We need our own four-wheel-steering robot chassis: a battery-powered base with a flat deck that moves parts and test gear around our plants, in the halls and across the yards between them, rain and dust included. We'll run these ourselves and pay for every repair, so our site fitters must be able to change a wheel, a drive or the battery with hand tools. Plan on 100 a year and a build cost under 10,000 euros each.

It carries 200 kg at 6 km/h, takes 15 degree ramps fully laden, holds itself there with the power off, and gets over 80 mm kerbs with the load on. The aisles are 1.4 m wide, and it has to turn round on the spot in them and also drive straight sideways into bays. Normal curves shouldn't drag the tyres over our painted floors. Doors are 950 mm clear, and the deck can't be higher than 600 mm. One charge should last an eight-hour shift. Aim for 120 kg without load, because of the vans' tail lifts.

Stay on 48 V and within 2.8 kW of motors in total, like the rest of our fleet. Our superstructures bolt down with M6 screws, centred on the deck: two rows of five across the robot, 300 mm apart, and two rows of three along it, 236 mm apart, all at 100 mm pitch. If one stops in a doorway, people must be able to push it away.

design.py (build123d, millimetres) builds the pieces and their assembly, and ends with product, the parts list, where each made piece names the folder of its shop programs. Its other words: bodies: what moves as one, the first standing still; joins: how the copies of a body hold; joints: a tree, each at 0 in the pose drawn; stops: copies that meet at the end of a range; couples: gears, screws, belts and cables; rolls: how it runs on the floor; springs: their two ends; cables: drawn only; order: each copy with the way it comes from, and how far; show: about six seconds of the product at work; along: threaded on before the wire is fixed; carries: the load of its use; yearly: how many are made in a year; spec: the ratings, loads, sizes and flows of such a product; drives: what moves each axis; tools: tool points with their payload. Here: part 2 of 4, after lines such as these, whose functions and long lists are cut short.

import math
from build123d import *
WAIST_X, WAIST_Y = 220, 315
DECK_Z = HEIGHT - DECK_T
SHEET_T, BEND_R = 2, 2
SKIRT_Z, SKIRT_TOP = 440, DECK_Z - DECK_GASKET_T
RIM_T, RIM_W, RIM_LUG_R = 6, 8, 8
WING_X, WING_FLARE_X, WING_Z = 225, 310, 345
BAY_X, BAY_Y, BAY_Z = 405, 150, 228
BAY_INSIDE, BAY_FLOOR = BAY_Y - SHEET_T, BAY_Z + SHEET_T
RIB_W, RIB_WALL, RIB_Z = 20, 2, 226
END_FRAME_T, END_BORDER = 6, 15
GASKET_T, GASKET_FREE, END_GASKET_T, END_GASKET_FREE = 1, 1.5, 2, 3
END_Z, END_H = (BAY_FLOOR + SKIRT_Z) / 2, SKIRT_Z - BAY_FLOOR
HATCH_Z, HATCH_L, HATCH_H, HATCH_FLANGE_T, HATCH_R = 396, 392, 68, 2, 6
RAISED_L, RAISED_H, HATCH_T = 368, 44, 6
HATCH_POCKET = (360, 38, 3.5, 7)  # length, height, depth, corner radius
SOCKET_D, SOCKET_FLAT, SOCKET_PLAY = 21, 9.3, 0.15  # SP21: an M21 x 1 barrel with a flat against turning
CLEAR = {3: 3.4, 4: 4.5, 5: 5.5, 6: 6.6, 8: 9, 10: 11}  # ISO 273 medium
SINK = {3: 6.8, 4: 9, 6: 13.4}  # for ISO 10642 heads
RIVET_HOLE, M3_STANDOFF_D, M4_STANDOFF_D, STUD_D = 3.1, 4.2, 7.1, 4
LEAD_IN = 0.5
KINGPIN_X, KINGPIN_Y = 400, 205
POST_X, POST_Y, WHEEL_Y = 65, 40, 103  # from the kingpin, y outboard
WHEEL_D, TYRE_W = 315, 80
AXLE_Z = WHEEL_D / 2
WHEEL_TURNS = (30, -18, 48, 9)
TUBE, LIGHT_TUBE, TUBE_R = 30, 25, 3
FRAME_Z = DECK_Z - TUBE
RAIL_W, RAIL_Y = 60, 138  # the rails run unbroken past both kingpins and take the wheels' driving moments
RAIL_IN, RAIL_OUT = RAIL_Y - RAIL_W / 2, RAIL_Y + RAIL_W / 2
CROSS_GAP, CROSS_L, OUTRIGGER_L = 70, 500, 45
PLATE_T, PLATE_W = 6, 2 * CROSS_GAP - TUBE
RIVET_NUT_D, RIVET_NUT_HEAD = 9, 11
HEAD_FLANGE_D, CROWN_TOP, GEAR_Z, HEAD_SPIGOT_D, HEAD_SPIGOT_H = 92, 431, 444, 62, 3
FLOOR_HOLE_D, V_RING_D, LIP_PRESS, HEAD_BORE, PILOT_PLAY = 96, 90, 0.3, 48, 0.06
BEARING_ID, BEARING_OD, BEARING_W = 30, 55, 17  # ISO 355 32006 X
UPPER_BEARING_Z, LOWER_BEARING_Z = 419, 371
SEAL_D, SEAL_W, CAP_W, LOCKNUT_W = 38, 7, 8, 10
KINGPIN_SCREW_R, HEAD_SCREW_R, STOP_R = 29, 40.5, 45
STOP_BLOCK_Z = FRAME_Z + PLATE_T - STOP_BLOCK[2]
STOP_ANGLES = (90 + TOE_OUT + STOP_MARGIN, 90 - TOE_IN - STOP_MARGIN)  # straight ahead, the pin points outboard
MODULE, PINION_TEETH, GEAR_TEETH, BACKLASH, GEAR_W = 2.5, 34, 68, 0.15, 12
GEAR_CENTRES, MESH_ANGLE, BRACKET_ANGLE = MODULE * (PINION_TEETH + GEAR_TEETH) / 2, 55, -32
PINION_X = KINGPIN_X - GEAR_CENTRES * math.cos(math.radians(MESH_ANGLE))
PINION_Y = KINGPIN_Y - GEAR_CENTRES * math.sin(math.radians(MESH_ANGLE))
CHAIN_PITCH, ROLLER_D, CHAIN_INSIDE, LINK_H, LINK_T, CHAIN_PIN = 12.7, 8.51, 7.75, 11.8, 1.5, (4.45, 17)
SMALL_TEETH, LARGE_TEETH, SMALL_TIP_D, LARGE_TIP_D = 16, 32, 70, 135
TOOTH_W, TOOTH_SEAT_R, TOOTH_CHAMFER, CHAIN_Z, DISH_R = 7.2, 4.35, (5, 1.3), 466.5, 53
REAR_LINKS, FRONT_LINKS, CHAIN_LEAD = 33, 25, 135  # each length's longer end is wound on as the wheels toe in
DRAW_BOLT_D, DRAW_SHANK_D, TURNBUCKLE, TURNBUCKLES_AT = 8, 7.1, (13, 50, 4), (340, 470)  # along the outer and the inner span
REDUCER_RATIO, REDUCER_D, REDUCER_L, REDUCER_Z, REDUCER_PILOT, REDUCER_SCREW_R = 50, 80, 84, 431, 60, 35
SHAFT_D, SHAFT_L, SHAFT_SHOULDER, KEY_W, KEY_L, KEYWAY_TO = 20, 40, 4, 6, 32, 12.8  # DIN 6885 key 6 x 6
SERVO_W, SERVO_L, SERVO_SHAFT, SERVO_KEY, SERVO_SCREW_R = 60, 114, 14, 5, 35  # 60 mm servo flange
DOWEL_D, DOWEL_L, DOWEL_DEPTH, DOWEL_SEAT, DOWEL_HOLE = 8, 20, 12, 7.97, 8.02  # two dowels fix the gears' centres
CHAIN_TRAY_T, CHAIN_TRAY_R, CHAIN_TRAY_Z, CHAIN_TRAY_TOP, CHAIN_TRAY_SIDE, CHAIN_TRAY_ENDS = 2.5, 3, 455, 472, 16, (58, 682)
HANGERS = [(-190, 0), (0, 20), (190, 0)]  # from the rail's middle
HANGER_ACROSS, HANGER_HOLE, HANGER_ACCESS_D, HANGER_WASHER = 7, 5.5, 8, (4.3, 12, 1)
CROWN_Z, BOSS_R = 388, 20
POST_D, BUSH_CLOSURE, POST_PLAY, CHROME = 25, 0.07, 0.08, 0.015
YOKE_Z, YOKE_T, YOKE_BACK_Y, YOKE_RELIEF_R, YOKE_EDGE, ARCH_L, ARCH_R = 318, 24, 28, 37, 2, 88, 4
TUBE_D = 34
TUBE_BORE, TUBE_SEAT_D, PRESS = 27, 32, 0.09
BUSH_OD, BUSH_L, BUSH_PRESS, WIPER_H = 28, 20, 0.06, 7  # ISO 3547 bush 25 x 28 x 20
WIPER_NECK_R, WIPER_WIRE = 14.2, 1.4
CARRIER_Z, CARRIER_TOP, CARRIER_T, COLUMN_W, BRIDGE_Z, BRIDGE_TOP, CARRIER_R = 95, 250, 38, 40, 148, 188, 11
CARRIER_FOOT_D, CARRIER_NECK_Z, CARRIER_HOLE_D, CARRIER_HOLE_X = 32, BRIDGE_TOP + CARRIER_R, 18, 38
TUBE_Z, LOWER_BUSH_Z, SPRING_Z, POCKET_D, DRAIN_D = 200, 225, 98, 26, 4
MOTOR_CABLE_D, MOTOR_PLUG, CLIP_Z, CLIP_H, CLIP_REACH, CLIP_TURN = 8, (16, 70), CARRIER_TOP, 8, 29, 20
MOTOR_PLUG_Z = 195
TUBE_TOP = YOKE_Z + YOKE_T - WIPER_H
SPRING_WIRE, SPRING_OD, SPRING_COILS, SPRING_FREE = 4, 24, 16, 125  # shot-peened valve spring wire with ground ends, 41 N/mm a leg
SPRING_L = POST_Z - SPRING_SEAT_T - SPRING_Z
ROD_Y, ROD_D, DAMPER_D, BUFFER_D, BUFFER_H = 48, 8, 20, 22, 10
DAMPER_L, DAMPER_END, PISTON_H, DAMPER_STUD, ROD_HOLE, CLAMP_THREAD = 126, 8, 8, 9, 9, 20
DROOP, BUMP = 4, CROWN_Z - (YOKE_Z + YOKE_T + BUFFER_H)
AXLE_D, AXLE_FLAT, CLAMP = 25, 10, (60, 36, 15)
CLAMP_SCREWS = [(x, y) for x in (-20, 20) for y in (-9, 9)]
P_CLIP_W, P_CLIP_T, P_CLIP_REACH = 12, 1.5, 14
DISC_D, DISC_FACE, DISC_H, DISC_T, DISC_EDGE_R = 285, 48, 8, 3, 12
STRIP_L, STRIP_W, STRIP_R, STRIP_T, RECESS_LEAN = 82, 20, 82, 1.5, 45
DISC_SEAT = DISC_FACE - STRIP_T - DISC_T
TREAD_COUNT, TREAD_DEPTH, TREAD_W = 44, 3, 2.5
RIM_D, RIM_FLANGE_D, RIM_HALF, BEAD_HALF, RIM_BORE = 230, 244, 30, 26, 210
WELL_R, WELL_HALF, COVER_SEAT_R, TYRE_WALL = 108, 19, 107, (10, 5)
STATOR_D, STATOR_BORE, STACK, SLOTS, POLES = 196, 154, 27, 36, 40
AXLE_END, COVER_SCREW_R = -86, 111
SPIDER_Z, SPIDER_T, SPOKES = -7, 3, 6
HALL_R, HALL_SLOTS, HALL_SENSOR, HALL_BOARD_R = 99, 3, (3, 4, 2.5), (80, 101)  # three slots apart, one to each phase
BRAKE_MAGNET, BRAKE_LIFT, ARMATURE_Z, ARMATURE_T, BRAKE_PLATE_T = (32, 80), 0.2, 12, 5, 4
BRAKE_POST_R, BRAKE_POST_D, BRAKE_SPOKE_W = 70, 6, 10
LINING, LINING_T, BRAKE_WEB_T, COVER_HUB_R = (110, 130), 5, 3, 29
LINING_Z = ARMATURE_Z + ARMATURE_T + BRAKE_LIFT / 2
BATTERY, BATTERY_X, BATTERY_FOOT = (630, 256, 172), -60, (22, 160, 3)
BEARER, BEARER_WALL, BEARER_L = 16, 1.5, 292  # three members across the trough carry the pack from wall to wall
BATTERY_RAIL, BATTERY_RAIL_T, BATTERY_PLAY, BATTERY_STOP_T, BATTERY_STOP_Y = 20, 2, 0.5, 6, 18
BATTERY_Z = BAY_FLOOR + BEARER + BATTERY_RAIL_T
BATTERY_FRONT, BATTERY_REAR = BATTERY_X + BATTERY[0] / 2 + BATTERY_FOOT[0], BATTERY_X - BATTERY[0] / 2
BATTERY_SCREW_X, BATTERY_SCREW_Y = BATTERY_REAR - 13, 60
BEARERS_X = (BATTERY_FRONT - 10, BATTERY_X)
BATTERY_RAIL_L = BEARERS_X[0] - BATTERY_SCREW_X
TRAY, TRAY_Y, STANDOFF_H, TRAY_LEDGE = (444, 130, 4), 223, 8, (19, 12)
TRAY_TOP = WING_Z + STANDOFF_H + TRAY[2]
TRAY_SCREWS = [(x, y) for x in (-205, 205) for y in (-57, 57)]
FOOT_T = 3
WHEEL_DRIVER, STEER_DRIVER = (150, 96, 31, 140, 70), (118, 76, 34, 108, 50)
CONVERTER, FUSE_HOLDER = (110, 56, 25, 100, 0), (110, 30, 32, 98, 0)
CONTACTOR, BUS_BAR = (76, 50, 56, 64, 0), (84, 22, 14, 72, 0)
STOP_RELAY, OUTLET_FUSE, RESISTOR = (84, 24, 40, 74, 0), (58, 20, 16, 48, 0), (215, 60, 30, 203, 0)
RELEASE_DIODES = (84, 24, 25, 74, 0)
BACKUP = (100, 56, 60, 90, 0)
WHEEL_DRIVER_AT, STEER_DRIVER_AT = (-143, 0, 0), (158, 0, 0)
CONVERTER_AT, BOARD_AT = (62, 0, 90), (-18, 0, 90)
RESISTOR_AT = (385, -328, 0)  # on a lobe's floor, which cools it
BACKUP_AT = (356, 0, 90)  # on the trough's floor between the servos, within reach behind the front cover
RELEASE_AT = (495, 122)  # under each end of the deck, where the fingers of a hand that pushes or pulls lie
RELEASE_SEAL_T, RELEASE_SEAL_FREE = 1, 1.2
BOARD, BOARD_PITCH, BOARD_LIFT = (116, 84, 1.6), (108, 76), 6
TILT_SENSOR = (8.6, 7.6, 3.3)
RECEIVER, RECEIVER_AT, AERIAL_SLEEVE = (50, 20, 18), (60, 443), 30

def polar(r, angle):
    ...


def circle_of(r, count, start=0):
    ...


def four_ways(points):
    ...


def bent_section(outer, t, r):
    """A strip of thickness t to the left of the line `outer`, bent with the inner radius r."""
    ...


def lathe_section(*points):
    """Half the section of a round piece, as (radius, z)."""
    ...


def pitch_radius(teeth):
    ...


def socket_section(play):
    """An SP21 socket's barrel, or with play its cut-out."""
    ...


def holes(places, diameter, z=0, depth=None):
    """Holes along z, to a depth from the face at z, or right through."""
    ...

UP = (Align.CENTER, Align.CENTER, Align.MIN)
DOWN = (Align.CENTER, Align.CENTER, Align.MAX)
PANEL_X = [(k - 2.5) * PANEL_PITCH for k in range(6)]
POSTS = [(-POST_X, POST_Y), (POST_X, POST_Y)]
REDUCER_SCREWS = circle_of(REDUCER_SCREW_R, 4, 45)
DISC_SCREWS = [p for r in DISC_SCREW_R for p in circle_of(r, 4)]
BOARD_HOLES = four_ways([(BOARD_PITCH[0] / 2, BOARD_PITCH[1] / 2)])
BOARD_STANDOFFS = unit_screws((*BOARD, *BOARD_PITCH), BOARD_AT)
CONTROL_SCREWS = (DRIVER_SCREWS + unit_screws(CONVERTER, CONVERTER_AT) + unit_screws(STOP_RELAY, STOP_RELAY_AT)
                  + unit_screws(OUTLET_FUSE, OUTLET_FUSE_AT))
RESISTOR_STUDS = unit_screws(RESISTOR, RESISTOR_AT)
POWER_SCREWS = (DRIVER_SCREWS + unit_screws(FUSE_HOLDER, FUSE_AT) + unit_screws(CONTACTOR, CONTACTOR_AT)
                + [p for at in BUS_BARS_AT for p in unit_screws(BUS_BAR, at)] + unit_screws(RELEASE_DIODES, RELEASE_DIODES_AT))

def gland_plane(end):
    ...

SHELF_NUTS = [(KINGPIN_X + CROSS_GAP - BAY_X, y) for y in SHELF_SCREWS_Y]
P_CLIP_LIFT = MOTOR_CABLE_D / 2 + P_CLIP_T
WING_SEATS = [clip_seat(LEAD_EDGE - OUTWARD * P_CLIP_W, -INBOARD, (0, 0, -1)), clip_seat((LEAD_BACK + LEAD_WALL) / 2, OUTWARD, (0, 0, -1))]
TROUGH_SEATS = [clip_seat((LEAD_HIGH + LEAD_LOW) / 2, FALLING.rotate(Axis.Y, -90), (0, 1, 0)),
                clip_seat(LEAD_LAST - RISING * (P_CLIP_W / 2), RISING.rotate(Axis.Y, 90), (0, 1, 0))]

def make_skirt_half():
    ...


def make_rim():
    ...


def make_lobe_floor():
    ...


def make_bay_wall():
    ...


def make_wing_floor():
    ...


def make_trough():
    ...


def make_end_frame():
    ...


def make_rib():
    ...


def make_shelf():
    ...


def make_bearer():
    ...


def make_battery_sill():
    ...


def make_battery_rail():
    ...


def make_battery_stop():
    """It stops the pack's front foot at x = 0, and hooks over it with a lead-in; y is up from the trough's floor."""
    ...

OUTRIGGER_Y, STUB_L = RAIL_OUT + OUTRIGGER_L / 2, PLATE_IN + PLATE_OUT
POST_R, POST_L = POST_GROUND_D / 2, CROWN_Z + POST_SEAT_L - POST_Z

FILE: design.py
def yoke_outline():
    with BuildSketch() as plan:
        with Locations(*POSTS):
            Circle(BOSS_R)
        with Locations((0, YOKE_BACK_Y)):
            Rectangle(2 * POST_X, POST_Y + BOSS_R - YOKE_BACK_Y, align=(Align.CENTER, Align.MIN))
        Circle(YOKE_RELIEF_R, mode=Mode.SUBTRACT)  # passes the steering head at full bump
        fillet(plan.vertices().filter_by(lambda v: abs(v.Y - YOKE_BACK_Y) < 0.01), 7)
    return plan.sketch


def make_yoke():
    with BuildPart() as yoke:
        extrude(yoke_outline(), YOKE_T)
        fillet(yoke.faces().sort_by(Axis.Z)[-1].edges(), YOKE_EDGE)
        holes(POSTS, TUBE_SEAT_D)
        chamfer(yoke.edges().filter_by(GeomType.CIRCLE).filter_by(lambda e: e.is_closed), LEAD_IN)
        with BuildSketch(Plane.XZ):  # the underside is arched between the bosses
            SlotOverall(ARCH_L, 2 * ARCH_R)
        extrude(amount=-POST_Y - BOSS_R, mode=Mode.SUBTRACT)
        holes([(0, ROD_Y)], ROD_HOLE)
    return yoke.part


TUBE_L, TUBE_SEAT_R = TUBE_TOP - TUBE_Z, (TUBE_SEAT_D + PRESS) / 2
TUBE_LOWER = [(TUBE_SEAT_R - 0.4, 0), (TUBE_SEAT_R, 1), (TUBE_SEAT_R, CARRIER_TOP - TUBE_Z), (TUBE_D / 2, CARRIER_TOP - TUBE_Z)]
TUBE_UPPER = [(TUBE_SEAT_R - 0.4, TUBE_L), (TUBE_SEAT_R, TUBE_L - 1), (TUBE_SEAT_R, YOKE_Z - TUBE_Z), (TUBE_D / 2, YOKE_Z - TUBE_Z)]
TUBE_LOWER_SEAT, TUBE_UPPER_SEAT = (
    [(BUSH_OD / 2 + 0.4, mouth), (BUSH_OD / 2, mouth + way), (BUSH_OD / 2, seat), (TUBE_BORE / 2, seat)]
    for mouth, way, seat in ((0, 1, LOWER_BUSH_Z + BUSH_L - TUBE_Z), (TUBE_L, -1, TUBE_L - BUSH_L)))


def make_leg_tube():
    with BuildPart() as tube:
        revolve(lathe_section(*TUBE_LOWER, *reversed(TUBE_UPPER), *TUBE_UPPER_SEAT, *reversed(TUBE_LOWER_SEAT)), Axis.Z)
    return tube.part


def carrier_outline():
    """The H of the axle carrier, with the axle's middle at the origin."""
    with BuildSketch() as outline:
        with Locations(*[(x, CARRIER_Z - AXLE_Z) for x, _ in POSTS]):
            Rectangle(COLUMN_W, CARRIER_TOP - CARRIER_Z, align=(Align.CENTER, Align.MIN))
        with Locations((0, BRIDGE_Z - AXLE_Z)):
            Rectangle(2 * POST_X, BRIDGE_TOP - BRIDGE_Z, align=(Align.CENTER, Align.MIN))
        fillet(outline.vertices().filter_by(lambda v: BRIDGE_Z - 1 < v.Y + AXLE_Z < BRIDGE_TOP + 1), CARRIER_R)
        Circle(AXLE_D / 2, mode=Mode.SUBTRACT)
        Rectangle(AXLE_D, AXLE_D, align=(Align.CENTER, Align.MAX), mode=Mode.SUBTRACT)
    return outline.sketch


CARRIER_HOLES = [(s * CARRIER_HOLE_X, (BRIDGE_Z + BRIDGE_TOP) / 2 - AXLE_Z) for s in (-1, 1)]


def make_axle_carrier():
    columns = [(x, 0) for x, _ in POSTS]
    with BuildPart() as carrier:
        with BuildSketch(Plane.XZ):
            add(carrier_outline())
            with Locations(*CARRIER_HOLES):
                Circle(CARRIER_HOLE_D / 2, mode=Mode.SUBTRACT)
        extrude(amount=CARRIER_T / 2, both=True)
        split(bisect_by=Plane.XY.offset(BRIDGE_Z - AXLE_Z))
        split(bisect_by=Plane.XY.offset(CARRIER_NECK_Z - AXLE_Z), keep=Keep.BOTTOM)
        with Locations(*[(x, y, BRIDGE_Z - AXLE_Z) for x, y in columns]):  # below the bridge, the columns only house the springs
            Cylinder(CARRIER_FOOT_D / 2, BRIDGE_Z - CARRIER_Z, align=DOWN)
        with Locations(*[(x, y, CARRIER_NECK_Z - AXLE_Z) for x, y in columns]):
            Cylinder(CARRIER_T / 2, CARRIER_TOP - CARRIER_NECK_Z, align=UP)
        with Locations(*[(x, y, CARRIER_TOP - AXLE_Z) for x, y in columns]):
            CounterSinkHole(TUBE_SEAT_D / 2, TUBE_SEAT_D / 2 + LEAD_IN, CARRIER_TOP - TUBE_Z + 0.5, 90)
            Hole(POCKET_D / 2, CARRIER_TOP - SPRING_Z)
        holes(columns, DRAIN_D)
        holes(CLAMP_SCREWS, 8, BRIDGE_Z - AXLE_Z, CLAMP_THREAD)
        holes([(0, ROD_Y - POST_Y)], 6, BRIDGE_TOP - AXLE_Z, DAMPER_STUD + 2)
    return carrier.part


def make_axle_clamp():
    with BuildPart() as clamp:
        with BuildSketch():
            RectangleRounded(*CLAMP[:2], 4)
        extrude(amount=-CLAMP[2])
        holes(CLAMP_SCREWS, CLEAR[8])
    return clamp.part


def make_spring():
    return sleeve(SPRING_OD - 2 * SPRING_WIRE, SPRING_OD, SPRING_L)


# ================================================================ wheel disc: its face lies at z = 0
def disc_body(inset, depth):
    """The disc's outside, or with an inset the room behind it."""
    lean = math.degrees(math.acos(1 - DISC_H / DISC_EDGE_R))
    centre = (DISC_D / 2 - DISC_EDGE_R * math.sin(math.radians(lean)), -DISC_EDGE_R)
    with BuildPart() as body:
        with BuildSketch(Plane.XZ):
            with BuildLine():
                edge = CenterArc(centre, DISC_EDGE_R - inset, 90, -lean)
                foot = edge @ 1 + (edge % 1) * ((depth + 1 + (edge @ 1).Y) / -(edge % 1).Y)
                Polyline(edge @ 1, foot, (0, foot.Y), (0, -inset), edge @ 0)
            make_face()
        revolve(axis=Axis.Z)
        split(bisect_by=Plane.XY.offset(-depth))
        margin = 0.3 + inset * math.tan(math.radians(RECESS_LEAN / 2))
        with BuildSketch(Plane.XY.offset(-STRIP_T - inset)):
            with PolarLocations(STRIP_R, 4):
                SlotOverall(STRIP_L + 2 * margin, STRIP_W + 2 * margin)
        extrude(amount=STRIP_T, taper=-RECESS_LEAN, mode=Mode.SUBTRACT)  # sloping walls
    return body.part


def make_wheel_disc():
    with BuildPart() as disc:
        add(disc_body(0, DISC_H))
        add(disc_body(DISC_T, DISC_H + 1), mode=Mode.SUBTRACT)
        with Locations(*[(x, y, -STRIP_T) for x, y in DISC_SCREWS]):
            CounterSinkHole(CLEAR[3] / 2, SINK[3] / 2, counter_sink_angle=90)
    return disc.part


def make_strip():
    with BuildPart() as strip:  # hides two of the disc's screws
        with BuildSketch():
            SlotOverall(STRIP_L, STRIP_W)
        extrude(amount=-STRIP_T)
    return strip.part


# ================================================================ trays and board
def tray(screws):
    with BuildPart() as plate:
        with BuildSketch():
            RectangleRounded(*TRAY[:2], 5)
            for (length, width, *_), at in ((WHEEL_DRIVER, WHEEL_DRIVER_AT), (STEER_DRIVER, STEER_DRIVER_AT)):
                with Locations(at[:2]):  # each driver stands on a ledge round a window
                    RectangleRounded(length - 2 * TRAY_LEDGE[0], width - 2 * TRAY_LEDGE[1], 8, mode=Mode.SUBTRACT)
        extrude(amount=-TRAY[2])
        holes(TRAY_SCREWS, CLEAR[4])
        holes(screws, 4)
    return plate.part


def make_power_tray():
    return tray(POWER_SCREWS)


def make_control_tray():
    with BuildPart() as plate:
        add(tray(CONTROL_SCREWS))
        with BuildSketch():  # a window under the board
            with Locations(Location(BOARD_AT[:2], BOARD_AT[2])):
                RectangleRounded(*[pitch - TRAY_LEDGE[1] for pitch in BOARD_PITCH], 8)
        extrude(amount=-TRAY[2], mode=Mode.SUBTRACT)
        holes(BOARD_STANDOFFS, M3_STANDOFF_D)  # M3 self-clinching standoffs
    return plate.part


def make_controller_board():
    with BuildPart() as board:
        with BuildSketch():
            Rectangle(*BOARD[:2])
        extrude(amount=BOARD[2])
        holes(BOARD_HOLES, 3.2)
        with Locations((0, 0, BOARD[2])):  # the tilt sensor; the other components are left out
            Box(*TILT_SENSOR, align=UP)
    return board.part


# ================================================================ standard parts
def sleeve(bore, outside, length, z=0):
    with BuildPart() as ring:
        with Locations((0, 0, z)):
            Cylinder(outside / 2, length, align=UP)
        if bore:
            Hole(bore / 2)
    return ring.part


def round_part(*points):
    with BuildPart() as part:
        revolve(lathe_section(*points), Axis.Z)
    return part.part


def screw(d, length, head, key):
    """A socket screw: `head` is its outline as (radius, z), from the shank to the top."""
    top = head[-1][1]
    with BuildPart() as part:
        revolve(lathe_section((0, -length), (0.4 * d, -length), (d / 2, 0.1 * d - length), *head, (0, top)), Axis.Z)
        with BuildSketch(Plane.XY.offset(top)):
            RegularPolygon(key / 2, 6, major_radius=False)
        extrude(amount=-0.45 * d, mode=Mode.SUBTRACT)
    return part.part


def cap_screw(d, length):
    r, key = {4: (3.5, 3), 6: (5, 5), 8: (6.5, 6), 10: (8, 8)}[d]
    return screw(d, length, [(d / 2, 0), (r, 0), (r, 0.9 * d), (r - 0.1 * d, d)], key)


def flat_screw(d, length):
    return screw(d, length, [(d / 2, -0.62 * d), (1.12 * d, 0)], {3: 2, 4: 2.5, 6: 4}[d])


def pan_screw(d, length):
    r, h = {3: (2.8, 2.4), 4: (4, 3.1)}[d]
    return screw(d, length, [(d / 2, 0), (r, 0), (r, 0.45 * h), (0.85 * r, 0.8 * h), (0.6 * r, h)], d / 2)


def nut(d, across, height):
    with BuildPart() as part:
        with BuildSketch():
            RegularPolygon(across / 2, 6, major_radius=False)
            Circle(d / 2, mode=Mode.SUBTRACT)
        extrude(amount=height)
    return part.part


def make_rivet():
    return round_part((0, 1.8), (1.7, 1.3), (2.6, 0), (1.5, 0), (1.5, -6), (2.6, -6), (1.7, -7.3), (0, -7.8))


def make_stud():
    return round_part((0, 0), (STUD_D / 2, 0), (STUD_D / 2, 9.5), (1.55, 10), (0, 10))


def make_dowel():
    r = DOWEL_D / 2  # drawn out by the thread in its top
    return round_part((0, 0), (r - 0.5, 0), (r, 1.5), (r, DOWEL_L), (2.5, DOWEL_L), (2.5, DOWEL_L - 8), (0, DOWEL_L - 8))


def make_rivet_nut():
    return round_part((3, 0), (RIVET_NUT_HEAD / 2, 0), (RIVET_NUT_D / 2, -1), (RIVET_NUT_D / 2, -16), (0, -16), (0, -14), (3, -14))


def make_gland():
    with BuildPart() as gland:
        revolve(lathe_section((0, -8), (8, -8), (8, 0), (7.6, 0), (7.6, 5.5), (10.6, 5.5), (10.6, 19), (7.6, 25), (0, 25)), Axis.Z)
        add(nut(10, 19, 3.5))
        Hole(MOTOR_CABLE_D / 2)
    return gland.part


DAMPER_BORE_R = DAMPER_D / 2 - 1.5


def make_damper_body():
    r, rod, top = DAMPER_D / 2, ROD_D / 2 + 0.03, DAMPER_L - DAMPER_END
    with BuildPart() as body:
        revolve(lathe_section((0, -DAMPER_STUD), (3, -DAMPER_STUD), (3, 0), (r, 0), (r, DAMPER_L - 1), (r - 1, DAMPER_L), (rod, DAMPER_L), (rod, top),
                              (DAMPER_BORE_R, top), (DAMPER_BORE_R, DAMPER_END), (0, DAMPER_END)), Axis.Z)
        with GridLocations(2 * r + 1, 0, 2, 1):  # spanner flats
            Box(4, 2 * r, DAMPER_END - 1, align=UP, mode=Mode.SUBTRACT)
    return body.part


def make_damper_rod():
    r, piston, top = ROD_D / 2, DAMPER_BORE_R - 0.03, BRIDGE_TOP + DAMPER_L - DAMPER_END - DROOP - CROWN_Z
    with BuildPart() as rod:  # the stud's shoulder lies at z = 0; the piston is the rebound stop
        revolve(lathe_section((0, DAMPER_STUD), (3, DAMPER_STUD), (3, 0), (r, 0), (r, top), (piston, top), (piston, top - PISTON_H), (0, top - PISTON_H)), Axis.Z)
        with Locations((0, 0, -10)):
            with GridLocations(2 * r + 1, 0, 2, 1):  # spanner flats
                Box(2, 2 * r, 6, mode=Mode.SUBTRACT)
    return rod.part


def make_cable_clip():
    with BuildPart() as clip:
        with BuildSketch():
            for wall, mode in ((2.5, Mode.ADD), (0, Mode.SUBTRACT)):
                for y, d in ((0, TUBE_D), (-CLIP_REACH, MOTOR_PLUG[0])):
                    with Locations((0, y)):
                        Circle(d / 2 + wall, mode=mode)
        extrude(amount=CLIP_H)
    return clip.part


def make_p_clip():
    """Its stud lies at the origin, and the lead runs along y."""
    with BuildPart() as clip:
        with BuildSketch(Plane.XZ):
            with Locations((P_CLIP_REACH, 0)):
                Rectangle(P_CLIP_REACH + P_CLIP_W / 2, P_CLIP_T, align=(Align.MAX, Align.MIN))
            with Locations((P_CLIP_REACH, P_CLIP_LIFT)):
                Circle(P_CLIP_LIFT)
                Circle(MOTOR_CABLE_D / 2 - 0.1, mode=Mode.SUBTRACT)
        extrude(amount=P_CLIP_W / 2, both=True)
        Hole(CLEAR[4] / 2)
    return clip.part


def make_plug_half():
    """Half of the motor lead's plug: its face lies at z = 0."""
    r, half = MOTOR_PLUG[0] / 2, MOTOR_PLUG[1] / 2
    return round_part((0, 0), (r - 1, 0), (r, 1), (r, half - 7), (MOTOR_CABLE_D / 2 + 1, half), (0, half))


def make_buffer():
    r, bore = BUFFER_D / 2, ROD_D / 2 + 0.25
    return round_part((bore, 0), (r, 0), (r, BUFFER_H / 2), (r - 1.5, BUFFER_H), (bore, BUFFER_H))


def make_wiper():
    r, lip = TUBE_SEAT_R, POST_R
    return round_part((BUSH_OD / 2 - 0.5, 0), (r, 0), (r, WIPER_H), (WIPER_NECK_R, WIPER_H), (WIPER_NECK_R, WIPER_H + 1.8), (lip + 0.5, WIPER_H + 3.5),
                      (lip, WIPER_H + 3.5), (lip, WIPER_H - 2))


def make_wiper_ring():
    with BuildPart() as ring:
        Torus(WIPER_NECK_R + WIPER_WIRE / 2, WIPER_WIRE / 2, align=UP)
    return ring.part


def make_v_ring():
    r, lip = HEAD_FLANGE_D / 2, SKIRT_Z - CROWN_TOP + LIP_PRESS  # stretched on the head's flange; its lip runs greased under the floor
    return round_part((V_RING_D / 2, 0), (r + 5, 0), (r + 6, 4.5), (r + 1.8, 5.5), (r + 6.6, lip - 0.8), (r + 6, lip), (r + 0.6, 6.8), (V_RING_D / 2, 6.8))


def make_bearing_cone():
    """Inner ring with its rollers; the wide face lies at z = 0."""
    return round_part((BEARING_ID / 2, 0), (22, 0), (22, 4), (25.4, 4), (22.4, BEARING_W - 1), (19, BEARING_W - 1), (19, BEARING_W), (BEARING_ID / 2, BEARING_W))


def make_bearing_cup():
    return round_part((25.45, 4), (BEARING_OD / 2, 4), (BEARING_OD / 2, BEARING_W), (22.45, BEARING_W))


def make_lip_seal(bore, outside):
    r, big = bore / 2, outside / 2
    return round_part((r, 1), (r + 2, 1), (r + 2, SEAL_W - 1.5), (big - 1.5, SEAL_W - 1.5), (big - 1.5, 0), (big, 0), (big, SEAL_W), (r + 1, SEAL_W), (r, 3))


def make_sealing_cap():
    r = (BEARING_OD + 0.3) / 2
    return round_part((0, 0), (r, 0), (r, CAP_W), (r - 2, CAP_W), (r - 2, 2), (0, 2))


def make_locknut():
    with BuildPart() as locknut:
        add(sleeve(BEARING_ID, 44, LOCKNUT_W))
        with PolarLocations(22, 4):
            Box(4, 5, LOCKNUT_W, align=UP, mode=Mode.SUBTRACT)
    return locknut.part


def make_key():
    with BuildPart() as key:
        with BuildSketch(Plane.YZ.offset(SHAFT_D / 2 - 3.5)):
            SlotOverall(KEY_L, KEY_W - 0.03, rotation=90)
        extrude(amount=KEY_W)
    return key.part


# ================================================================ bought steering units
KEY_MIDDLE = SHAFT_L - 1 - KEY_L / 2
SERVO_SCREWS = circle_of(SERVO_SCREW_R, 4, 45)


def make_reducer_housing():
    r = REDUCER_D / 2
    with BuildPart() as housing:
        revolve(lathe_section((13, 3), (REDUCER_PILOT / 2 - 0.02, 3), (REDUCER_PILOT / 2 - 0.02, 0), (r, 0), (r, -REDUCER_L), (25, -REDUCER_L),
                              (25, 4 - REDUCER_L), (28, 4 - REDUCER_L), (28, -62), (15, -62), (15, -58), (34, -58), (34, -16), (13, -16)), Axis.Z)
        holes(REDUCER_SCREWS, 6, 0, 14)
        holes(SERVO_SCREWS, 4, -REDUCER_L, 12)
    return housing.part


def make_reducer_output():
    r = (SHAFT_D - 0.03) / 2
    with BuildPart() as shaft:  # planet carrier and shaft
        revolve(lathe_section((0, -30), (33.5, -30), (33.5, -16.5), (12.95, -16.5), (12.95, SHAFT_SHOULDER), (r, SHAFT_SHOULDER),
                              (r, SHAFT_L - 0.5), (r - 0.5, SHAFT_L), (0, SHAFT_L)), Axis.Z)
        add(Pos(0, 0, KEY_MIDDLE) * make_key())
        holes([(0, 0)], 6, SHAFT_L, 16)
    return shaft.part


def make_reducer_input():
    r = SERVO_SHAFT / 2
    with BuildPart() as hub:  # keyed hub and sun wheel
        revolve(lathe_section((r, 5 - REDUCER_L), (14.95, 5 - REDUCER_L), (14.95, -57.9), (20, -57.9), (20, -52), (6, -52), (6, -30.5), (0, -30.5),
                              (0, 30 - REDUCER_L), (r, 30 - REDUCER_L)), Axis.Z)
        with Locations((0, 0, 30 - REDUCER_L)):
            Box(r + 2.3, SERVO_KEY, 25, align=(Align.MIN, Align.CENTER, Align.MAX), mode=Mode.SUBTRACT)
    return hub.part


def make_servo_case():
    with BuildPart() as case:
        with BuildSketch():
            RectangleRounded(SERVO_W, SERVO_W, 4)
        extrude(amount=-7)
        with BuildSketch() as stack:
            Rectangle(SERVO_W, SERVO_W)
            chamfer(stack.vertices(), 16.5)
        extrude(amount=-SERVO_L)
        Cylinder(24.98, 3, align=UP)
        for z in SERVO_PLUGS.values():
            with Locations((0, -SERVO_W / 2 - 6, z)):
                Box(22, 12, 20)
        with Locations((0, 0, -10)):
            Cylinder(15.5, 66, align=DOWN, mode=Mode.SUBTRACT)
        holes([(0, 0)], SERVO_SHAFT + 0.1, 3, 90)
        holes(SERVO_SCREWS, CLEAR[4], 0, 7)
    return case.part


def make_servo_rotor():
    r = SERVO_SHAFT / 2
    with BuildPart() as rotor:
        revolve(lathe_section((0, 30), (r, 30), (r, -10.5), (15, -10.5), (15, -75.5), (r, -75.5), (r, -86), (0, -86)), Axis.Z)
        with BuildSketch(Plane.YZ.offset(r - 3)):
            with Locations((0, 18)):
                SlotOverall(22, SERVO_KEY, rotation=90)
        extrude(amount=SERVO_KEY)
    return rotor.part

# The chain of the left side: the large sprocket lies at the origin and the small one on +x
CHAIN_CENTRES = math.hypot(KINGPIN_X + PINION_X, KINGPIN_Y - PINION_Y)
CHAIN_ANGLE = math.degrees(math.atan2(PINION_Y - KINGPIN_Y, PINION_X + KINGPIN_X))
CHAIN_WRAP = math.degrees(math.acos((pitch_radius(LARGE_TEETH) - pitch_radius(SMALL_TEETH)) / CHAIN_CENTRES))
PINION_TURN = MESH_ANGLE + ((MESH_ANGLE + 180) * GEAR_TEETH + 180) / PINION_TEETH  # a gap faces the gear's tooth
SPANS = [Rot(0, 0, s * CHAIN_WRAP) * Pos(pitch_radius(LARGE_TEETH), 0) * Rot(90 * s, 0, 0) for s in (1, -1)]  # z runs forward along each


def chain_pins(x, teeth, turn, on, off, links):
    """The pins of a length that runs onto a sprocket at the angle `on`, anticlockwise, and leaves it at `off`."""
    step = 360 / teeth
    first, pins = round((on - turn) / step - CHAIN_LEAD / CHAIN_PITCH), []
    for k in range(first, first + links + 1):
        seated = min(max(turn + k * step, on), off)
        straight = CHAIN_PITCH * (turn + k * step - seated) / step
        pins.append(Vector(x, 0) + Vector(polar(pitch_radius(teeth), seated)) + Vector(polar(straight, seated + 90)))
    return pins


REAR_PINS = chain_pins(0, LARGE_TEETH, 90 - CHAIN_ANGLE, CHAIN_WRAP, 360 - CHAIN_WRAP, REAR_LINKS)
FRONT_PINS = chain_pins(CHAIN_CENTRES, SMALL_TEETH, PINION_TURN - CHAIN_ANGLE, -CHAIN_WRAP, CHAIN_WRAP, FRONT_LINKS)


def make_chain():
    """Two lengths of chain, and in each span two draw bolts, which are drawn as one rod"""
    with BuildPart() as chain:
        for outer in (0, 1):
            links = [(a, b) for pins in (REAR_PINS, FRONT_PINS) for a, b in list(zip(pins, pins[1:]))[1 - outer::2]]
            for side in (-1, 1):
                with BuildSketch(Plane.XY.offset(side * (CHAIN_INSIDE / 2 + (outer + 0.5) * LINK_T))):
                    for a, b in links:
                        SlotCenterPoint((a + b) / 2, b, LINK_H - outer)
                extrude(amount=LINK_T / 2, both=True)
        with Locations(*REAR_PINS, *FRONT_PINS):
            Cylinder(CHAIN_PIN[0] / 2, CHAIN_PIN[1])
            Cylinder(ROLLER_D / 2, CHAIN_INSIDE)
        for span, at, ends in zip(SPANS, TURNBUCKLES_AT, ((REAR_PINS[0], FRONT_PINS[-1]), (REAR_PINS[-1], FRONT_PINS[0]))):
            start, end = (Plane(span).to_local_coords(pin).Z for pin in ends)
            with Locations(span * Pos(0, 0, (start + end) / 2)):
                Cylinder(DRAW_SHANK_D / 2, end - start)
            with Locations(span * Pos(0, 0, at)):
                Cylinder(DRAW_BOLT_D / 2, 2 * TURNBUCKLE[1])
    return chain.part


def make_turnbuckle():
    across, length, _ = TURNBUCKLE
    with BuildPart() as turnbuckle:  # a left-hand and a right-hand thread, and a lock nut on each
        with BuildSketch():
            RegularPolygon(across / 2, 6, major_radius=False)
        extrude(amount=length / 2, both=True)
        Hole(DRAW_BOLT_D / 2)
    return turnbuckle.part


# ================================================================ chain trays, in the chain's axes
CHAIN_TRAY_BOTTOM = CHAIN_TRAY_Z - CHAIN_TRAY_T - CHAIN_Z
CHAIN_TRAY_LINE = [(0, CHAIN_TRAY_BOTTOM), *[(CHAIN_TRAY_SIDE + CHAIN_TRAY_T, z) for z in (CHAIN_TRAY_BOTTOM, CHAIN_TRAY_TOP - CHAIN_Z)]]
CHAIN_TRAY_HOLES = [tuple(Vector(KINGPIN_X + x, RAIL_Y + y - KINGPIN_Y).rotate(Axis.Z, -CHAIN_ANGLE))[:2] for x, y in HANGERS]


def along_span(outward):
    """The tray's two ends, on a line beside the outer span."""
    return [tuple((SPANS[0] * Pos(outward, 0, z)).position)[:2] for z in CHAIN_TRAY_ENDS]


def make_left_chain_tray():
    """A slack span comes to rest on it after 3 mm; it keeps grease, a parted chain and a dropped spanner off the wiring."""
    start, end = CHAIN_TRAY_ENDS
    with BuildPart() as chain_tray:
        extrude(Plane(SPANS[0]).offset(start) * bent_section(CHAIN_TRAY_LINE, CHAIN_TRAY_T, CHAIN_TRAY_R), end - start, dir=Plane(SPANS[0]).z_dir)
        mirror(about=Plane.XZ)
        with BuildSketch(Plane.XY.offset(CHAIN_TRAY_BOTTOM)):
            Polygon(*[(x, -y) for x, y in along_span(0)], *reversed(along_span(0)), align=None)
        extrude(amount=CHAIN_TRAY_T)
        holes(CHAIN_TRAY_HOLES, HANGER_HOLE)  # with room for the sheet to grow when warm
    return chain_tray.part


def make_right_chain_tray():
    with BuildPart() as chain_tray:
        mirror(make_left_chain_tray(), about=Plane.XZ)
    return chain_tray.part


# ================================================================ bought hub motor and tyre
def tyre_section():
    """The tubeless tyre's wall, as a sketch in the plane of the axle."""
    with BuildSketch(Plane.XZ) as section:
        for (tread, side), mode in (((0, 0), Mode.ADD), (TYRE_WALL, Mode.SUBTRACT)):
            top, half, shoulder, flange = WHEEL_D / 2 - tread, TYRE_W / 2 - side, 25 - side / 2, RIM_FLANGE_D / 2 + 0.5 + side
            with BuildLine():
                ThreePointArc((top - 6, shoulder), (top, 0), (top - 6, -shoulder))
                for s in (-1, 1):
                    if side:
                        Polyline((top - 6, s * shoulder), (134, s * half), (flange, s * (RIM_HALF - 2)), (flange - 3, s * (BEAD_HALF - side)),
                                 (RIM_D / 2, s * (BEAD_HALF - side)), (RIM_D / 2, 0))
                    else:
                        ThreePointArc((top - 6, s * shoulder), (top - 13.5, s * (half - 5)), (133, s * half))
                        Polyline((133, s * half), (125, s * (half - 4)), (flange, s * RIM_HALF), (flange, s * BEAD_HALF), (RIM_D / 2, s * BEAD_HALF), (RIM_D / 2, 0))
            make_face(mode=mode)
    return section.sketch


def make_tyre():
    with BuildPart() as shoulder_groove:
        with BuildSketch(Plane.XZ):
            with BuildLine():
                floor = ThreePointArc((WHEEL_D / 2 - TREAD_DEPTH - 0.7, 8), (WHEEL_D / 2 - 9.5, 24.5), (WHEEL_D / 2 - 21, TYRE_W / 2))
                Polyline(floor @ 1, (WHEEL_D / 2 + 3, TYRE_W / 2), (WHEEL_D / 2 + 3, 8), floor @ 0)
            make_face()
        extrude(amount=TREAD_W / 2, both=True)
    step = 360 / TREAD_COUNT
    with BuildPart() as tyre:
        revolve(tyre_section(), Axis.Z)
        for z in (-9, 9):
            add(sleeve(WHEEL_D - 2 * TREAD_DEPTH - 3, WHEEL_D + 2, TREAD_W, z - TREAD_W / 2), mode=Mode.SUBTRACT)
        add([Rot(0, 0, k * step + side * step / 2) * Rot(180 * side + 14 * (1 - 2 * side), 0, 0) * shoulder_groove.part
             for k in range(TREAD_COUNT) for side in (0, 1)], mode=Mode.SUBTRACT)
        with PolarLocations(WHEEL_D / 2, TREAD_COUNT // 2, step / 4):
            Box(2 * TREAD_DEPTH, TREAD_W, 21, rotation=(35, 0, 0), mode=Mode.SUBTRACT)
    return tyre.part


def make_motor_axle():
    r, clamp_z = AXLE_D / 2, POST_Y - WHEEL_Y
    with BuildPart() as axle:
        revolve(lathe_section((6, AXLE_END), (r, AXLE_END), (r, -16), (15, -16), (15, 18), (10, 18), (10, 32), (0, 32), (0, -8), (6, -8)), Axis.Z)
        with Locations((0, AXLE_FLAT, clamp_z)):
            Box(AXLE_D, 5, CLAMP[1] + 0.4, align=(Align.CENTER, Align.MIN, Align.CENTER), mode=Mode.SUBTRACT)
        with Locations((0, 0, -12)):  # the leads leave the bore here
            Box(10, 2 * r + 10, 6, align=(Align.CENTER, Align.MAX, Align.CENTER), mode=Mode.SUBTRACT)
    return axle.part


def make_motor_stator():
    with BuildPart() as stator:
        with BuildSketch():
            Circle(STATOR_BORE / 2 + 4.5)
            Circle(STATOR_BORE / 2, mode=Mode.SUBTRACT)
            with PolarLocations(STATOR_D / 2 - 9.5, SLOTS):
                Rectangle(17, 7)
            with PolarLocations(STATOR_D / 2 - 1.2, SLOTS):
                Rectangle(2, 14)
        extrude(amount=STACK / 2, both=True)
        with BuildSketch(Plane.XY.offset(SPIDER_Z)):
            Circle(STATOR_BORE / 2)
            Circle(15, mode=Mode.SUBTRACT)
            with PolarLocations(60, SPOKES):
                Circle(13, mode=Mode.SUBTRACT)
        extrude(amount=SPIDER_T)
    return stator.part


def make_motor_winding():
    with BuildPart() as winding:  # three fifths of each coil's room are copper
        for k in range(SLOTS):
            with BuildSketch(Plane.YZ.rotated((0, 0, 360 * k / SLOTS)).offset(STATOR_BORE / 2 + 5)):
                Rectangle(12.6, STACK + 9)
                Rectangle(7, STACK, mode=Mode.SUBTRACT)
        extrude(amount=13)
        add(sleeve(STATOR_BORE + 6, STATOR_BORE + 16, 3, STACK / 2 + 1))
    return winding.part


def make_motor_magnets():
    with BuildPart() as ring:
        add(sleeve(STATOR_D + 7, RIM_BORE, STACK + 4, -STACK / 2 - 2))
        with PolarLocations(STATOR_D / 2 + 2.5, POLES):
            Box(3.4, 13.5, STACK)
    return ring.part


def make_motor_rim():
    bore, seat, flange = RIM_BORE / 2, RIM_D / 2, RIM_FLANGE_D / 2
    side = [(bore, WELL_HALF + 4), (COVER_SEAT_R, WELL_HALF + 4), (COVER_SEAT_R, RIM_HALF), (flange, RIM_HALF), (flange, BEAD_HALF),
            (seat, BEAD_HALF), (seat, WELL_HALF + 2), (WELL_R, WELL_HALF - 1)]
    with BuildPart() as rim:
        revolve(lathe_section(*side, *[(r, -z) for r, z in reversed(side)]), Axis.Z)
        holes([(COVER_SCREW_R, 0)], 2, -RIM_HALF, RIM_HALF - WELL_HALF + 3)  # from the valve into the well
    return rim.part


def make_motor_inner_cover():
    with BuildPart() as cover:
        revolve(lathe_section((23.5, -38), (32, -38), (36, -34), (RIM_D / 2, -34), (RIM_D / 2, -RIM_HALF), (COVER_SEAT_R, -RIM_HALF), (COVER_SEAT_R, -27),
                              (104, -27), (104, -31), (32, -31), (32, -16), (26, -16), (26, -31), (23.5, -31)), Axis.Z)
        with Locations(*[(x, y, -34) for x, y in circle_of(COVER_SCREW_R, 8, 22.5)]):  # screw heads
            Cylinder(3.5, 2.5, align=DOWN)
        with Locations((COVER_SCREW_R, 0, -34)):  # the tyre's valve
            Cylinder(3.8, 7, align=DOWN)
        holes([(COVER_SCREW_R, 0)], 2, -RIM_HALF, 12)
    return cover.part


def make_motor_outer_cover():
    with BuildPart() as cover:
        revolve(lathe_section((0, 37), (30, 37), (33, 34), (RIM_D / 2, 34), (RIM_D / 2, RIM_HALF), (COVER_SEAT_R, RIM_HALF), (COVER_SEAT_R, 27),
                              (104, 27), (104, 31), (COVER_HUB_R, 31), (COVER_HUB_R, 18), (23.5, 18), (23.5, 32), (20, 32), (20, 34), (0, 34)), Axis.Z)
        with Locations(*[(x, y, 34) for x, y in circle_of(COVER_SCREW_R, 8, 22.5)]):  # screw heads
            Cylinder(3.5, 2.5, align=UP)
        with Locations(*[(x, y, 34) for x, y in DISC_SCREWS]):
            Cylinder(6, DISC_SEAT - 34, align=UP)
        holes(DISC_SCREWS, 3, DISC_SEAT, 9.5)
    return cover.part


def make_motor_brake():
    """The magnet with its springs, its spoked armature, and the fixed plate on posts beyond the friction disc, lifted."""
    foot, plate_z, start = SPIDER_Z + SPIDER_T, LINING_Z + LINING_T + BRAKE_LIFT / 2, 180 / SPOKES
    with BuildPart() as brake:
        add(sleeve(*BRAKE_MAGNET, ARMATURE_Z + ARMATURE_T - foot, foot))
        for z, thickness, root in ((ARMATURE_Z, ARMATURE_T, BRAKE_MAGNET[1] / 2 - 1), (plate_z, BRAKE_PLATE_T, LINING[1] / 2 - 1)):
            with BuildSketch(Plane.XY.offset(z)):
                Circle(LINING[1] / 2)
                Circle(LINING[0] / 2, mode=Mode.SUBTRACT)
                with PolarLocations(root, SPOKES, start):
                    Rectangle(BRAKE_POST_R - root, BRAKE_SPOKE_W, align=(Align.MIN, Align.CENTER))
                with PolarLocations(BRAKE_POST_R, SPOKES, start):
                    Circle(BRAKE_SPOKE_W / 2)
            extrude(amount=thickness)
        with Locations(*[(x, y, foot) for x, y in circle_of(BRAKE_POST_R, SPOKES, start)]):
            Cylinder(BRAKE_POST_D / 2, plate_z - foot, align=UP)
    return brake.part


def make_motor_brake_disc():
    with BuildPart() as disc:  # the lining on a thinner web; its splines on the outer cover's hub are left out
        add(sleeve(*LINING, LINING_T, LINING_Z))
        add(sleeve(2 * COVER_HUB_R, LINING[0], BRAKE_WEB_T, LINING_Z + (LINING_T - BRAKE_WEB_T) / 2))
    return disc.part


def make_motor_sensor_board():
    step = HALL_SLOTS * 360 / SLOTS
    face, start = -STACK / 2 - 4.5, -90 - step
    with BuildPart() as board:  # three linear Hall sensors beside the magnets' ends commutate the motor and are its magnetic encoder
        with BuildSketch(Plane.XY.offset(face)):
            with BuildLine():
                arcs = [CenterArc((0, 0), r, start - 3, 2 * step + 6) for r in HALL_BOARD_R]
                for end in (0, 1):
                    Line(arcs[0] @ end, arcs[1] @ end)
            make_face()
        extrude(amount=1.6, dir=(0, 0, -1))
        with Locations((0, 0, face)):
            with PolarLocations(HALL_R, 3, start, 3 * step):
                Box(*HALL_SENSOR, align=UP)
    return board.part


# ================================================================ bought electrics
def boxed_unit(unit, terminals, terminal):
    """A case on a mounting foot, with terminals on top."""
    length, width, height, along, across = unit
    with BuildPart() as case:
        Box(length, width, FOOT_T, align=UP)
        with BuildSketch():
            RectangleRounded(along - 11, width, 2)
        extrude(amount=height)
        with Locations(*[(x, y, height) for x, y in terminals]):
            Box(*terminal, align=UP)
        holes(four_ways([(along / 2, across / 2)]), CLEAR[4])
    return case.part


TERMINAL_H = 8
WHEEL_DRIVER_PORTS = {"supply": (45, 0), "front": (45, 30), "rear": (10, 30), "can in": (10, -30), "can out": (-25, -30),
                      "stop": (-25, 30), "resistor": (45, -30), "thermal": (10, 0), "release": (-25, 0)}
STEER_DRIVER_PORTS = {"supply": (-32, 0), "motor": (32, 0), "encoder": (32, 22), "can in": (-32, 24), "can out": (-32, -24),
                      "brake": (32, -22), "stop": (0, 24), "release": (0, -24)}
CONVERTER_PORTS = {"in": (-30, 12), "minus": (-30, -12), "board": (30, 12), "socket": (30, -12)}
FUSE_PORTS = {"in": (-30, 0), "switch": (0, 0), "out": (30, 0)}
CONTACTOR_PORTS = {"in": (-16, 0), "out": (16, 0), "coil": (0, -15)}
STOP_RELAY_PORTS = {name: (10 * k - 25, 0) for k, name in enumerate(["supply", "coil", "contactor", "wheels", "steering", "release"])}
RELEASE_PORTS = {name: (9 * k - 27, 0) for k, name in enumerate(["tap", "outside", "rear", "wheels", "steering", "relay", "front"])}
OUTLET_FUSE_PORTS = {"in": (-12, 0), "out": (12, 0)}
BACKUP_PORTS = {"plus": (12, 0), "minus": (-12, 0)}
BUS_BAR_PORTS = {k: (12 * k - 24, 0) for k in range(5)}
BATTERY_PLUGS = {"power": (-100, 42), "data": (0, 16), "charge": (100, 24)}  # on the rear face: y and width
BATTERY_PLUG_T, BATTERY_PLUG_Z, BATTERY_PLUG_NOSE, BATTERY_PLUG_GRIP, BATTERY_PLUG_PRESS = 16, 117, 25, 20, 0.06
BOARD_PORTS = {"supply": (22, -34), "start": (-8, -34), "receiver": (48, -20), "host": (48, 0), "stop": (48, 20),
               "coil": (-48, -20), "drives": (-48, 0), "battery": (-48, 20)}
SERVO_PLUGS = {"motor": -24, "brake": -58, "encoder": 24 - SERVO_L}


def make_wheel_driver():
    return boxed_unit(WHEEL_DRIVER, WHEEL_DRIVER_PORTS.values(), (24, 14, TERMINAL_H))


def make_steering_driver():
    return boxed_unit(STEER_DRIVER, STEER_DRIVER_PORTS.values(), (22, 12, TERMINAL_H))


def make_converter():
    return boxed_unit(CONVERTER, CONVERTER_PORTS.values(), (10, 16, TERMINAL_H))


def make_fuse_holder():
    return boxed_unit(FUSE_HOLDER, FUSE_PORTS.values(), (14, 14, TERMINAL_H))


def make_contactor():
    return boxed_unit(CONTACTOR, CONTACTOR_PORTS.values(), (12, 12, TERMINAL_H))


def make_bus_bar():
    return boxed_unit(BUS_BAR, BUS_BAR_PORTS.values(), (9, 9, TERMINAL_H))


def make_stop_relay():
    return boxed_unit(STOP_RELAY, STOP_RELAY_PORTS.values(), (8, 16, TERMINAL_H))


def make_release_diodes():
    return boxed_unit(RELEASE_DIODES, RELEASE_PORTS.values(), (7, 16, TERMINAL_H))


def make_backup_battery():
    return boxed_unit(BACKUP, BACKUP_PORTS.values(), (10, 16, TERMINAL_H))


def make_outlet_fuse():
    return boxed_unit(OUTLET_FUSE, OUTLET_FUSE_PORTS.values(), (8, 10, TERMINAL_H))


def make_brake_resistor():
    length, width, height, along, _ = RESISTOR
    with BuildPart() as resistor:
        Box(length, width, FOOT_T, align=UP)
        Box(along - 19, width, height, align=UP)
        with Locations((0, 0, height)):
            with GridLocations(0, 7, 1, 7):  # ribs
                Box(length, 3, 2, align=DOWN, mode=Mode.SUBTRACT)
        holes([(-along / 2, 0), (along / 2, 0)], CLEAR[4])
    return resistor.part


def make_battery():
    length, width, height = BATTERY
    with BuildPart() as pack:
        Box(*BATTERY, align=UP)
        chamfer(pack.edges().filter_by(Axis.Z).group_by(Axis.X)[-1], 6)  # leads it in between the rails
        with Locations((length / 2, 0, 0), (-length / 2, 0, 0)):
            Box(2 * BATTERY_FOOT[0], *BATTERY_FOOT[1:], align=UP)
        with Locations((-length / 2, 0, 45)):  # handle
            Box(44, 80, 12)
        with Locations((-length / 2 - 8, 0, 45)):
            Box(16, 64, 12, mode=Mode.SUBTRACT)
        for y, plug_w in BATTERY_PLUGS.values():  # sockets, open upward
            with Locations((-length / 2 - BATTERY_PLUG_T / 2 - 3, y, BATTERY_PLUG_Z)):
                Box(BATTERY_PLUG_T + 6, plug_w + 6, BATTERY_PLUG_NOSE + 15, align=DOWN)
                Box(BATTERY_PLUG_T, plug_w, BATTERY_PLUG_NOSE, align=DOWN, mode=Mode.SUBTRACT)
        holes([(BATTERY_SCREW_X - BATTERY_X, s * BATTERY_SCREW_Y) for s in (-1, 1)], CLEAR[8])
    return pack.part


def make_battery_plug(name):
    width = BATTERY_PLUGS[name][1]
    with BuildPart() as plug:
        Box(BATTERY_PLUG_T + BATTERY_PLUG_PRESS, width, BATTERY_PLUG_NOSE, align=DOWN)
        Box(BATTERY_PLUG_T + 2, width + 4, BATTERY_PLUG_GRIP, align=UP)
    return plug.part


def make_main_switch():
    return round_part((0, -30), (9, -30), (9, -16), (11, -16), (11, 0), (14, 0), (14, 5), (12, 10), (8, 12), (0, 12.5))


def make_push_button():
    return round_part((0, -30), (9, -30), (9, -16), (11, -16), (11, 0), (12.5, 0), (12.5, 1.5), (11, 2.5), (0, 2.5))


SOCKET_R = SOCKET_D / 2


def make_socket():
    with BuildPart() as socket:
        revolve(lathe_section((0, 0), (13.5, 0), (13.5, 3), (SOCKET_R, 3), (SOCKET_R, 14), (8, 14), (8, 5), (0, 5)), Axis.Z)
        extrude(socket_section(0), -14)
        Cylinder(8, 24, align=DOWN)
    return socket.part


def make_socket_cap():
    with BuildPart() as cap:
        revolve(lathe_section((SOCKET_R, 4), (13.5, 4), (13.5, 18), (11.5, 20), (0, 20), (0, 14), (SOCKET_R, 14)), Axis.Z)
        with Locations((0, 0, 20)):
            Box(3, 16, 3, align=UP)
    return cap.part


def make_hanging_cap():
    with BuildPart() as cap:  # taken off, on a strap round the neck of its socket or plug
        add(sleeve(SOCKET_D - 0.6, 26, 1, 3))
        with Locations((0, -11.5, 3)):
            Box(4, 24, 1, align=(Align.CENTER, Align.MAX, Align.MIN))
        with Locations((0, -36, 4)):
            Cylinder(13, 16, align=UP)
        holes([(0, -36)], SOCKET_D, 20, 10)
    return cap.part


def make_plug():
    return round_part((SOCKET_R, 4), (13.5, 4), (13.5, 22), (SOCKET_R, 24), (SOCKET_R, 44), (7, 52), (0, 52), (0, 14), (SOCKET_R, 14))


def make_receiver():
    length, width, height = RECEIVER
    with BuildPart() as receiver:
        with BuildSketch():
            RectangleRounded(length, width, 2)
        extrude(amount=height)
        fillet(receiver.faces().sort_by(Axis.Z)[-1].edges(), 1)
        with Locations((-6, 0, height)):  # the label's field
            Box(30, width - 6, 0.8, align=DOWN, mode=Mode.SUBTRACT)
        with Locations((length / 2 - 8, 0, height)):  # the spare channels' pins
            Box(8, width - 6, 6, align=DOWN, mode=Mode.SUBTRACT)
            with GridLocations(2.54, 2.54, 3, 4):
                Box(0.7, 0.7, 6, align=DOWN)
    return receiver.part


# ================================================================ places
CORNERS = {"front left": (1, 1), "front right": (1, -1), "rear left": (-1, 1), "rear right": (-1, -1)}
SIDES = {"left": 1, "right": -1}
FLIP = Rot(180, 0, 0)
HALF_TURNS = [Rot(0, 0, 0), Rot(0, 0, 180)]
LEGS = [Pos(end * KINGPIN_X, side * KINGPIN_Y) * Rot(0, 0, 90 - 90 * side) for end, side in CORNERS.values()]
GEARS = [leg * Pos(0, 0, GEAR_Z) * Rot(0, 0, 90) for leg in LEGS]
PLATES = [Pos(end * KINGPIN_X, side * KINGPIN_Y, FRAME_Z + PLATE_T / 2) * Rot(90 - 90 * side, 90 - 90 * end, 0) for end, side in CORNERS.values()]
AXLES = [leg * Pos(0, WHEEL_Y, AXLE_Z) * Rot(-90, 0, 0) for leg in LEGS]
WHEELS = [axle * Rot(0, 0, turn) for axle, turn in zip(AXLES, WHEEL_TURNS)]
SERVOS = [Pos(PINION_X, side * PINION_Y, REDUCER_Z) * Rot(0, 0, side * BRACKET_ANGLE) for side in SIDES.values()]
MOTORS = [servo * Pos(0, 0, -REDUCER_L) * Rot(0, 0, 90 - 90 * side) for servo, side in zip(SERVOS, SIDES.values())]
SHAFTS = [Pos(PINION_X, side * PINION_Y, REDUCER_Z) * Rot(0, 0, side * PINION_TURN) for side in SIDES.values()]
CHAINS = [Pos(-KINGPIN_X, side * KINGPIN_Y, CHAIN_Z) * Rot(90 - 90 * side, 0, 0) * Rot(0, 0, CHAIN_ANGLE) for side in SIDES.values()]
TURNBUCKLES = [chain * span * Pos(0, 0, at) for chain in CHAINS for span, at in zip(SPANS, TURNBUCKLES_AT)]
STOP_BLOCKS = [Pos(end * KINGPIN_X, side * KINGPIN_Y, STOP_BLOCK_Z) * Rot(0, 0, 90 - 90 * end + end * side * angle) * Pos(STOP_R, 0)
               for end, side in CORNERS.values() for angle in STOP_ANGLES]
CLIPS = [leg * Pos(-end * side * POST_X, POST_Y, CLIP_Z) * Rot(0, 0, end * side * CLIP_TURN) for leg, (end, side) in zip(LEGS, CORNERS.values())]
PLUGS = [clip * Pos(0, -CLIP_REACH, MOTOR_PLUG_Z + MOTOR_PLUG[1] / 2 - CLIP_Z) for clip in CLIPS]
WALLS = [turn * Plane((0, WAIST_Y, HATCH_Z), x_dir=(-1, 0, 0), z_dir=(0, 1, 0)).location for turn in HALF_TURNS]
ENDS = [turn * Plane.YZ.offset(BAY_X).location * Pos(0, END_Z) for turn in HALF_TURNS]
GLANDS = [turn * gland_plane(end).location for turn in HALF_TURNS for end in (1, -1)]
TRAYS = [Pos(0, side * TRAY_Y, TRAY_TOP) for side in SIDES.values()]
FITTINGS = [WALLS[0] * Pos(x, 0, GASKET_T + HATCH_T) for x in PANEL_X]
PANEL_WALL = HATCH_T - HATCH_POCKET[2]
TUBE_MIDDLE, LIGHT_MIDDLE = DECK_Z - TUBE / 2, DECK_Z - LIGHT_TUBE / 2
BATTERY_RAILS = [Pos(BATTERY_SCREW_X + (BEARER + BATTERY_RAIL_L) / 2, 0, BAY_FLOOR + BEARER) * turn * Pos(0, -BATTERY[1] / 2 - BATTERY_PLAY - BATTERY_RAIL_T)
                 for turn in HALF_TURNS]
BATTERY_SOCKETS = {name: Pos(BATTERY_REAR - BATTERY_PLUG_T / 2 - 3, y, BATTERY_Z + BATTERY_PLUG_Z) for name, (y, _) in BATTERY_PLUGS.items()}
RESISTORS = [turn * Pos(*RESISTOR_AT[:2], SKIRT_Z + SHEET_T) for turn in HALF_TURNS]
BACKUP_PLACE = Pos(*BACKUP_AT[:2], BAY_FLOOR) * Rot(0, 0, BACKUP_AT[2])
RELEASES = [turn * Pos(*RELEASE_AT, SKIRT_Z - RELEASE_SEAL_T) * FLIP for turn in HALF_TURNS]
CHAIN_TRAYS = [Pos(-KINGPIN_X, side * KINGPIN_Y, CHAIN_Z) * Rot(0, 0, side * CHAIN_ANGLE) for side in SIDES.values()]
RAILS = [turn * Pos(0, RAIL_Y) for turn in HALF_TURNS]
WING_CLIPS, TROUGH_CLIPS = ([Plane(*[(end * v.X, side * v.Y, v.Z) for v in seat]).location for side in SIDES.values() for end in (1, -1) for seat in seats]
                            for seats in (WING_SEATS, TROUGH_SEATS))
STUBS = [(end * (KINGPIN_X - CROSS_GAP), side * (RAIL_OUT + STUB_L / 2)) for end, side in CORNERS.values()]
FRAME_SCREWS = [(BAY_X + x, y) for x, y in SHELF_NUTS]


def each(places, points, z=0, turn=Rot(0, 0, 0)):
    return [place * Pos(x, y, z) * turn for place in places for x, y in points]


def on_tray(side, at):
    return TRAYS[side] * Pos(at[0], at[1]) * Rot(0, 0, at[2])


def put(part, places):
    return [place * part for place in places]


HERE, CENTRE = [Pos(0, 0, 0)], [(0, 0)]

if __name__ == "__main__":
    cone, cup, bush, socket = make_bearing_cone(), make_bearing_cup(), sleeve(POST_D, BUSH_OD + BUSH_PRESS, BUSH_L), make_socket()
    bearing_places = [leg * Pos(0, 0, z) * turn for leg in LEGS for z, turn in ((UPPER_BEARING_Z + BEARING_W, FLIP), (LOWER_BEARING_Z, Rot(0, 0, 0)))]
    assembly = Compound(children=[
        *put(make_trough(), [Pos(0, 0, BAY_Z)]),  # Trough
        *put(make_bearer(), each(HERE, [(x, 0) for x in BEARERS_X], BAY_FLOOR + BEARER / 2, Rot(0, 0, 90))),  # Bearer
        *put(make_battery_sill(), [Pos(BATTERY_SCREW_X, 0, BAY_FLOOR)]),  # Battery sill
        *put(make_battery_rail(), BATTERY_RAILS),  # Battery rail
        *put(make_battery_stop(), each(HERE, [(BATTERY_FRONT, s * BATTERY_STOP_Y) for s in (1, -1)], BAY_FLOOR, Rot(90, 0, 0))),  # Battery stop
        *put(make_end_frame(), each(ENDS, CENTRE, -END_FRAME_T)),  # End frame
        *put(make_wing_floor(), each(HALF_TURNS, CENTRE, WING_Z)),  # Wing floor
        *put(make_rib(), each(HALF_TURNS, [(0, BAY_Y + RIB_W / 2)], RIB_Z)),  # Rib
        *put(make_bay_wall(), each(HALF_TURNS, CENTRE, WING_Z)),  # Bay wall
        *put(make_lobe_floor(), each(HALF_TURNS, CENTRE, SKIRT_Z)),  # Lobe floor
        *put(make_skirt_half(), each(HALF_TURNS, CENTRE, SKIRT_Z)),  # Skirt half
        *put(make_shelf(), each(HALF_TURNS, [(BAY_X, 0)], FRAME_Z)),  # Shelf
        *put(make_rim(), [Pos(0, 0, SKIRT_TOP - RIM_T)]),  # Rim
        *put(make_rivet_nut(), each(HALF_TURNS, FRAME_SCREWS, FRAME_Z)),  # Shelf nut
        *put(make_stud(), each(HALF_TURNS, RESISTOR_STUDS, SKIRT_Z)),  # Resistor stud
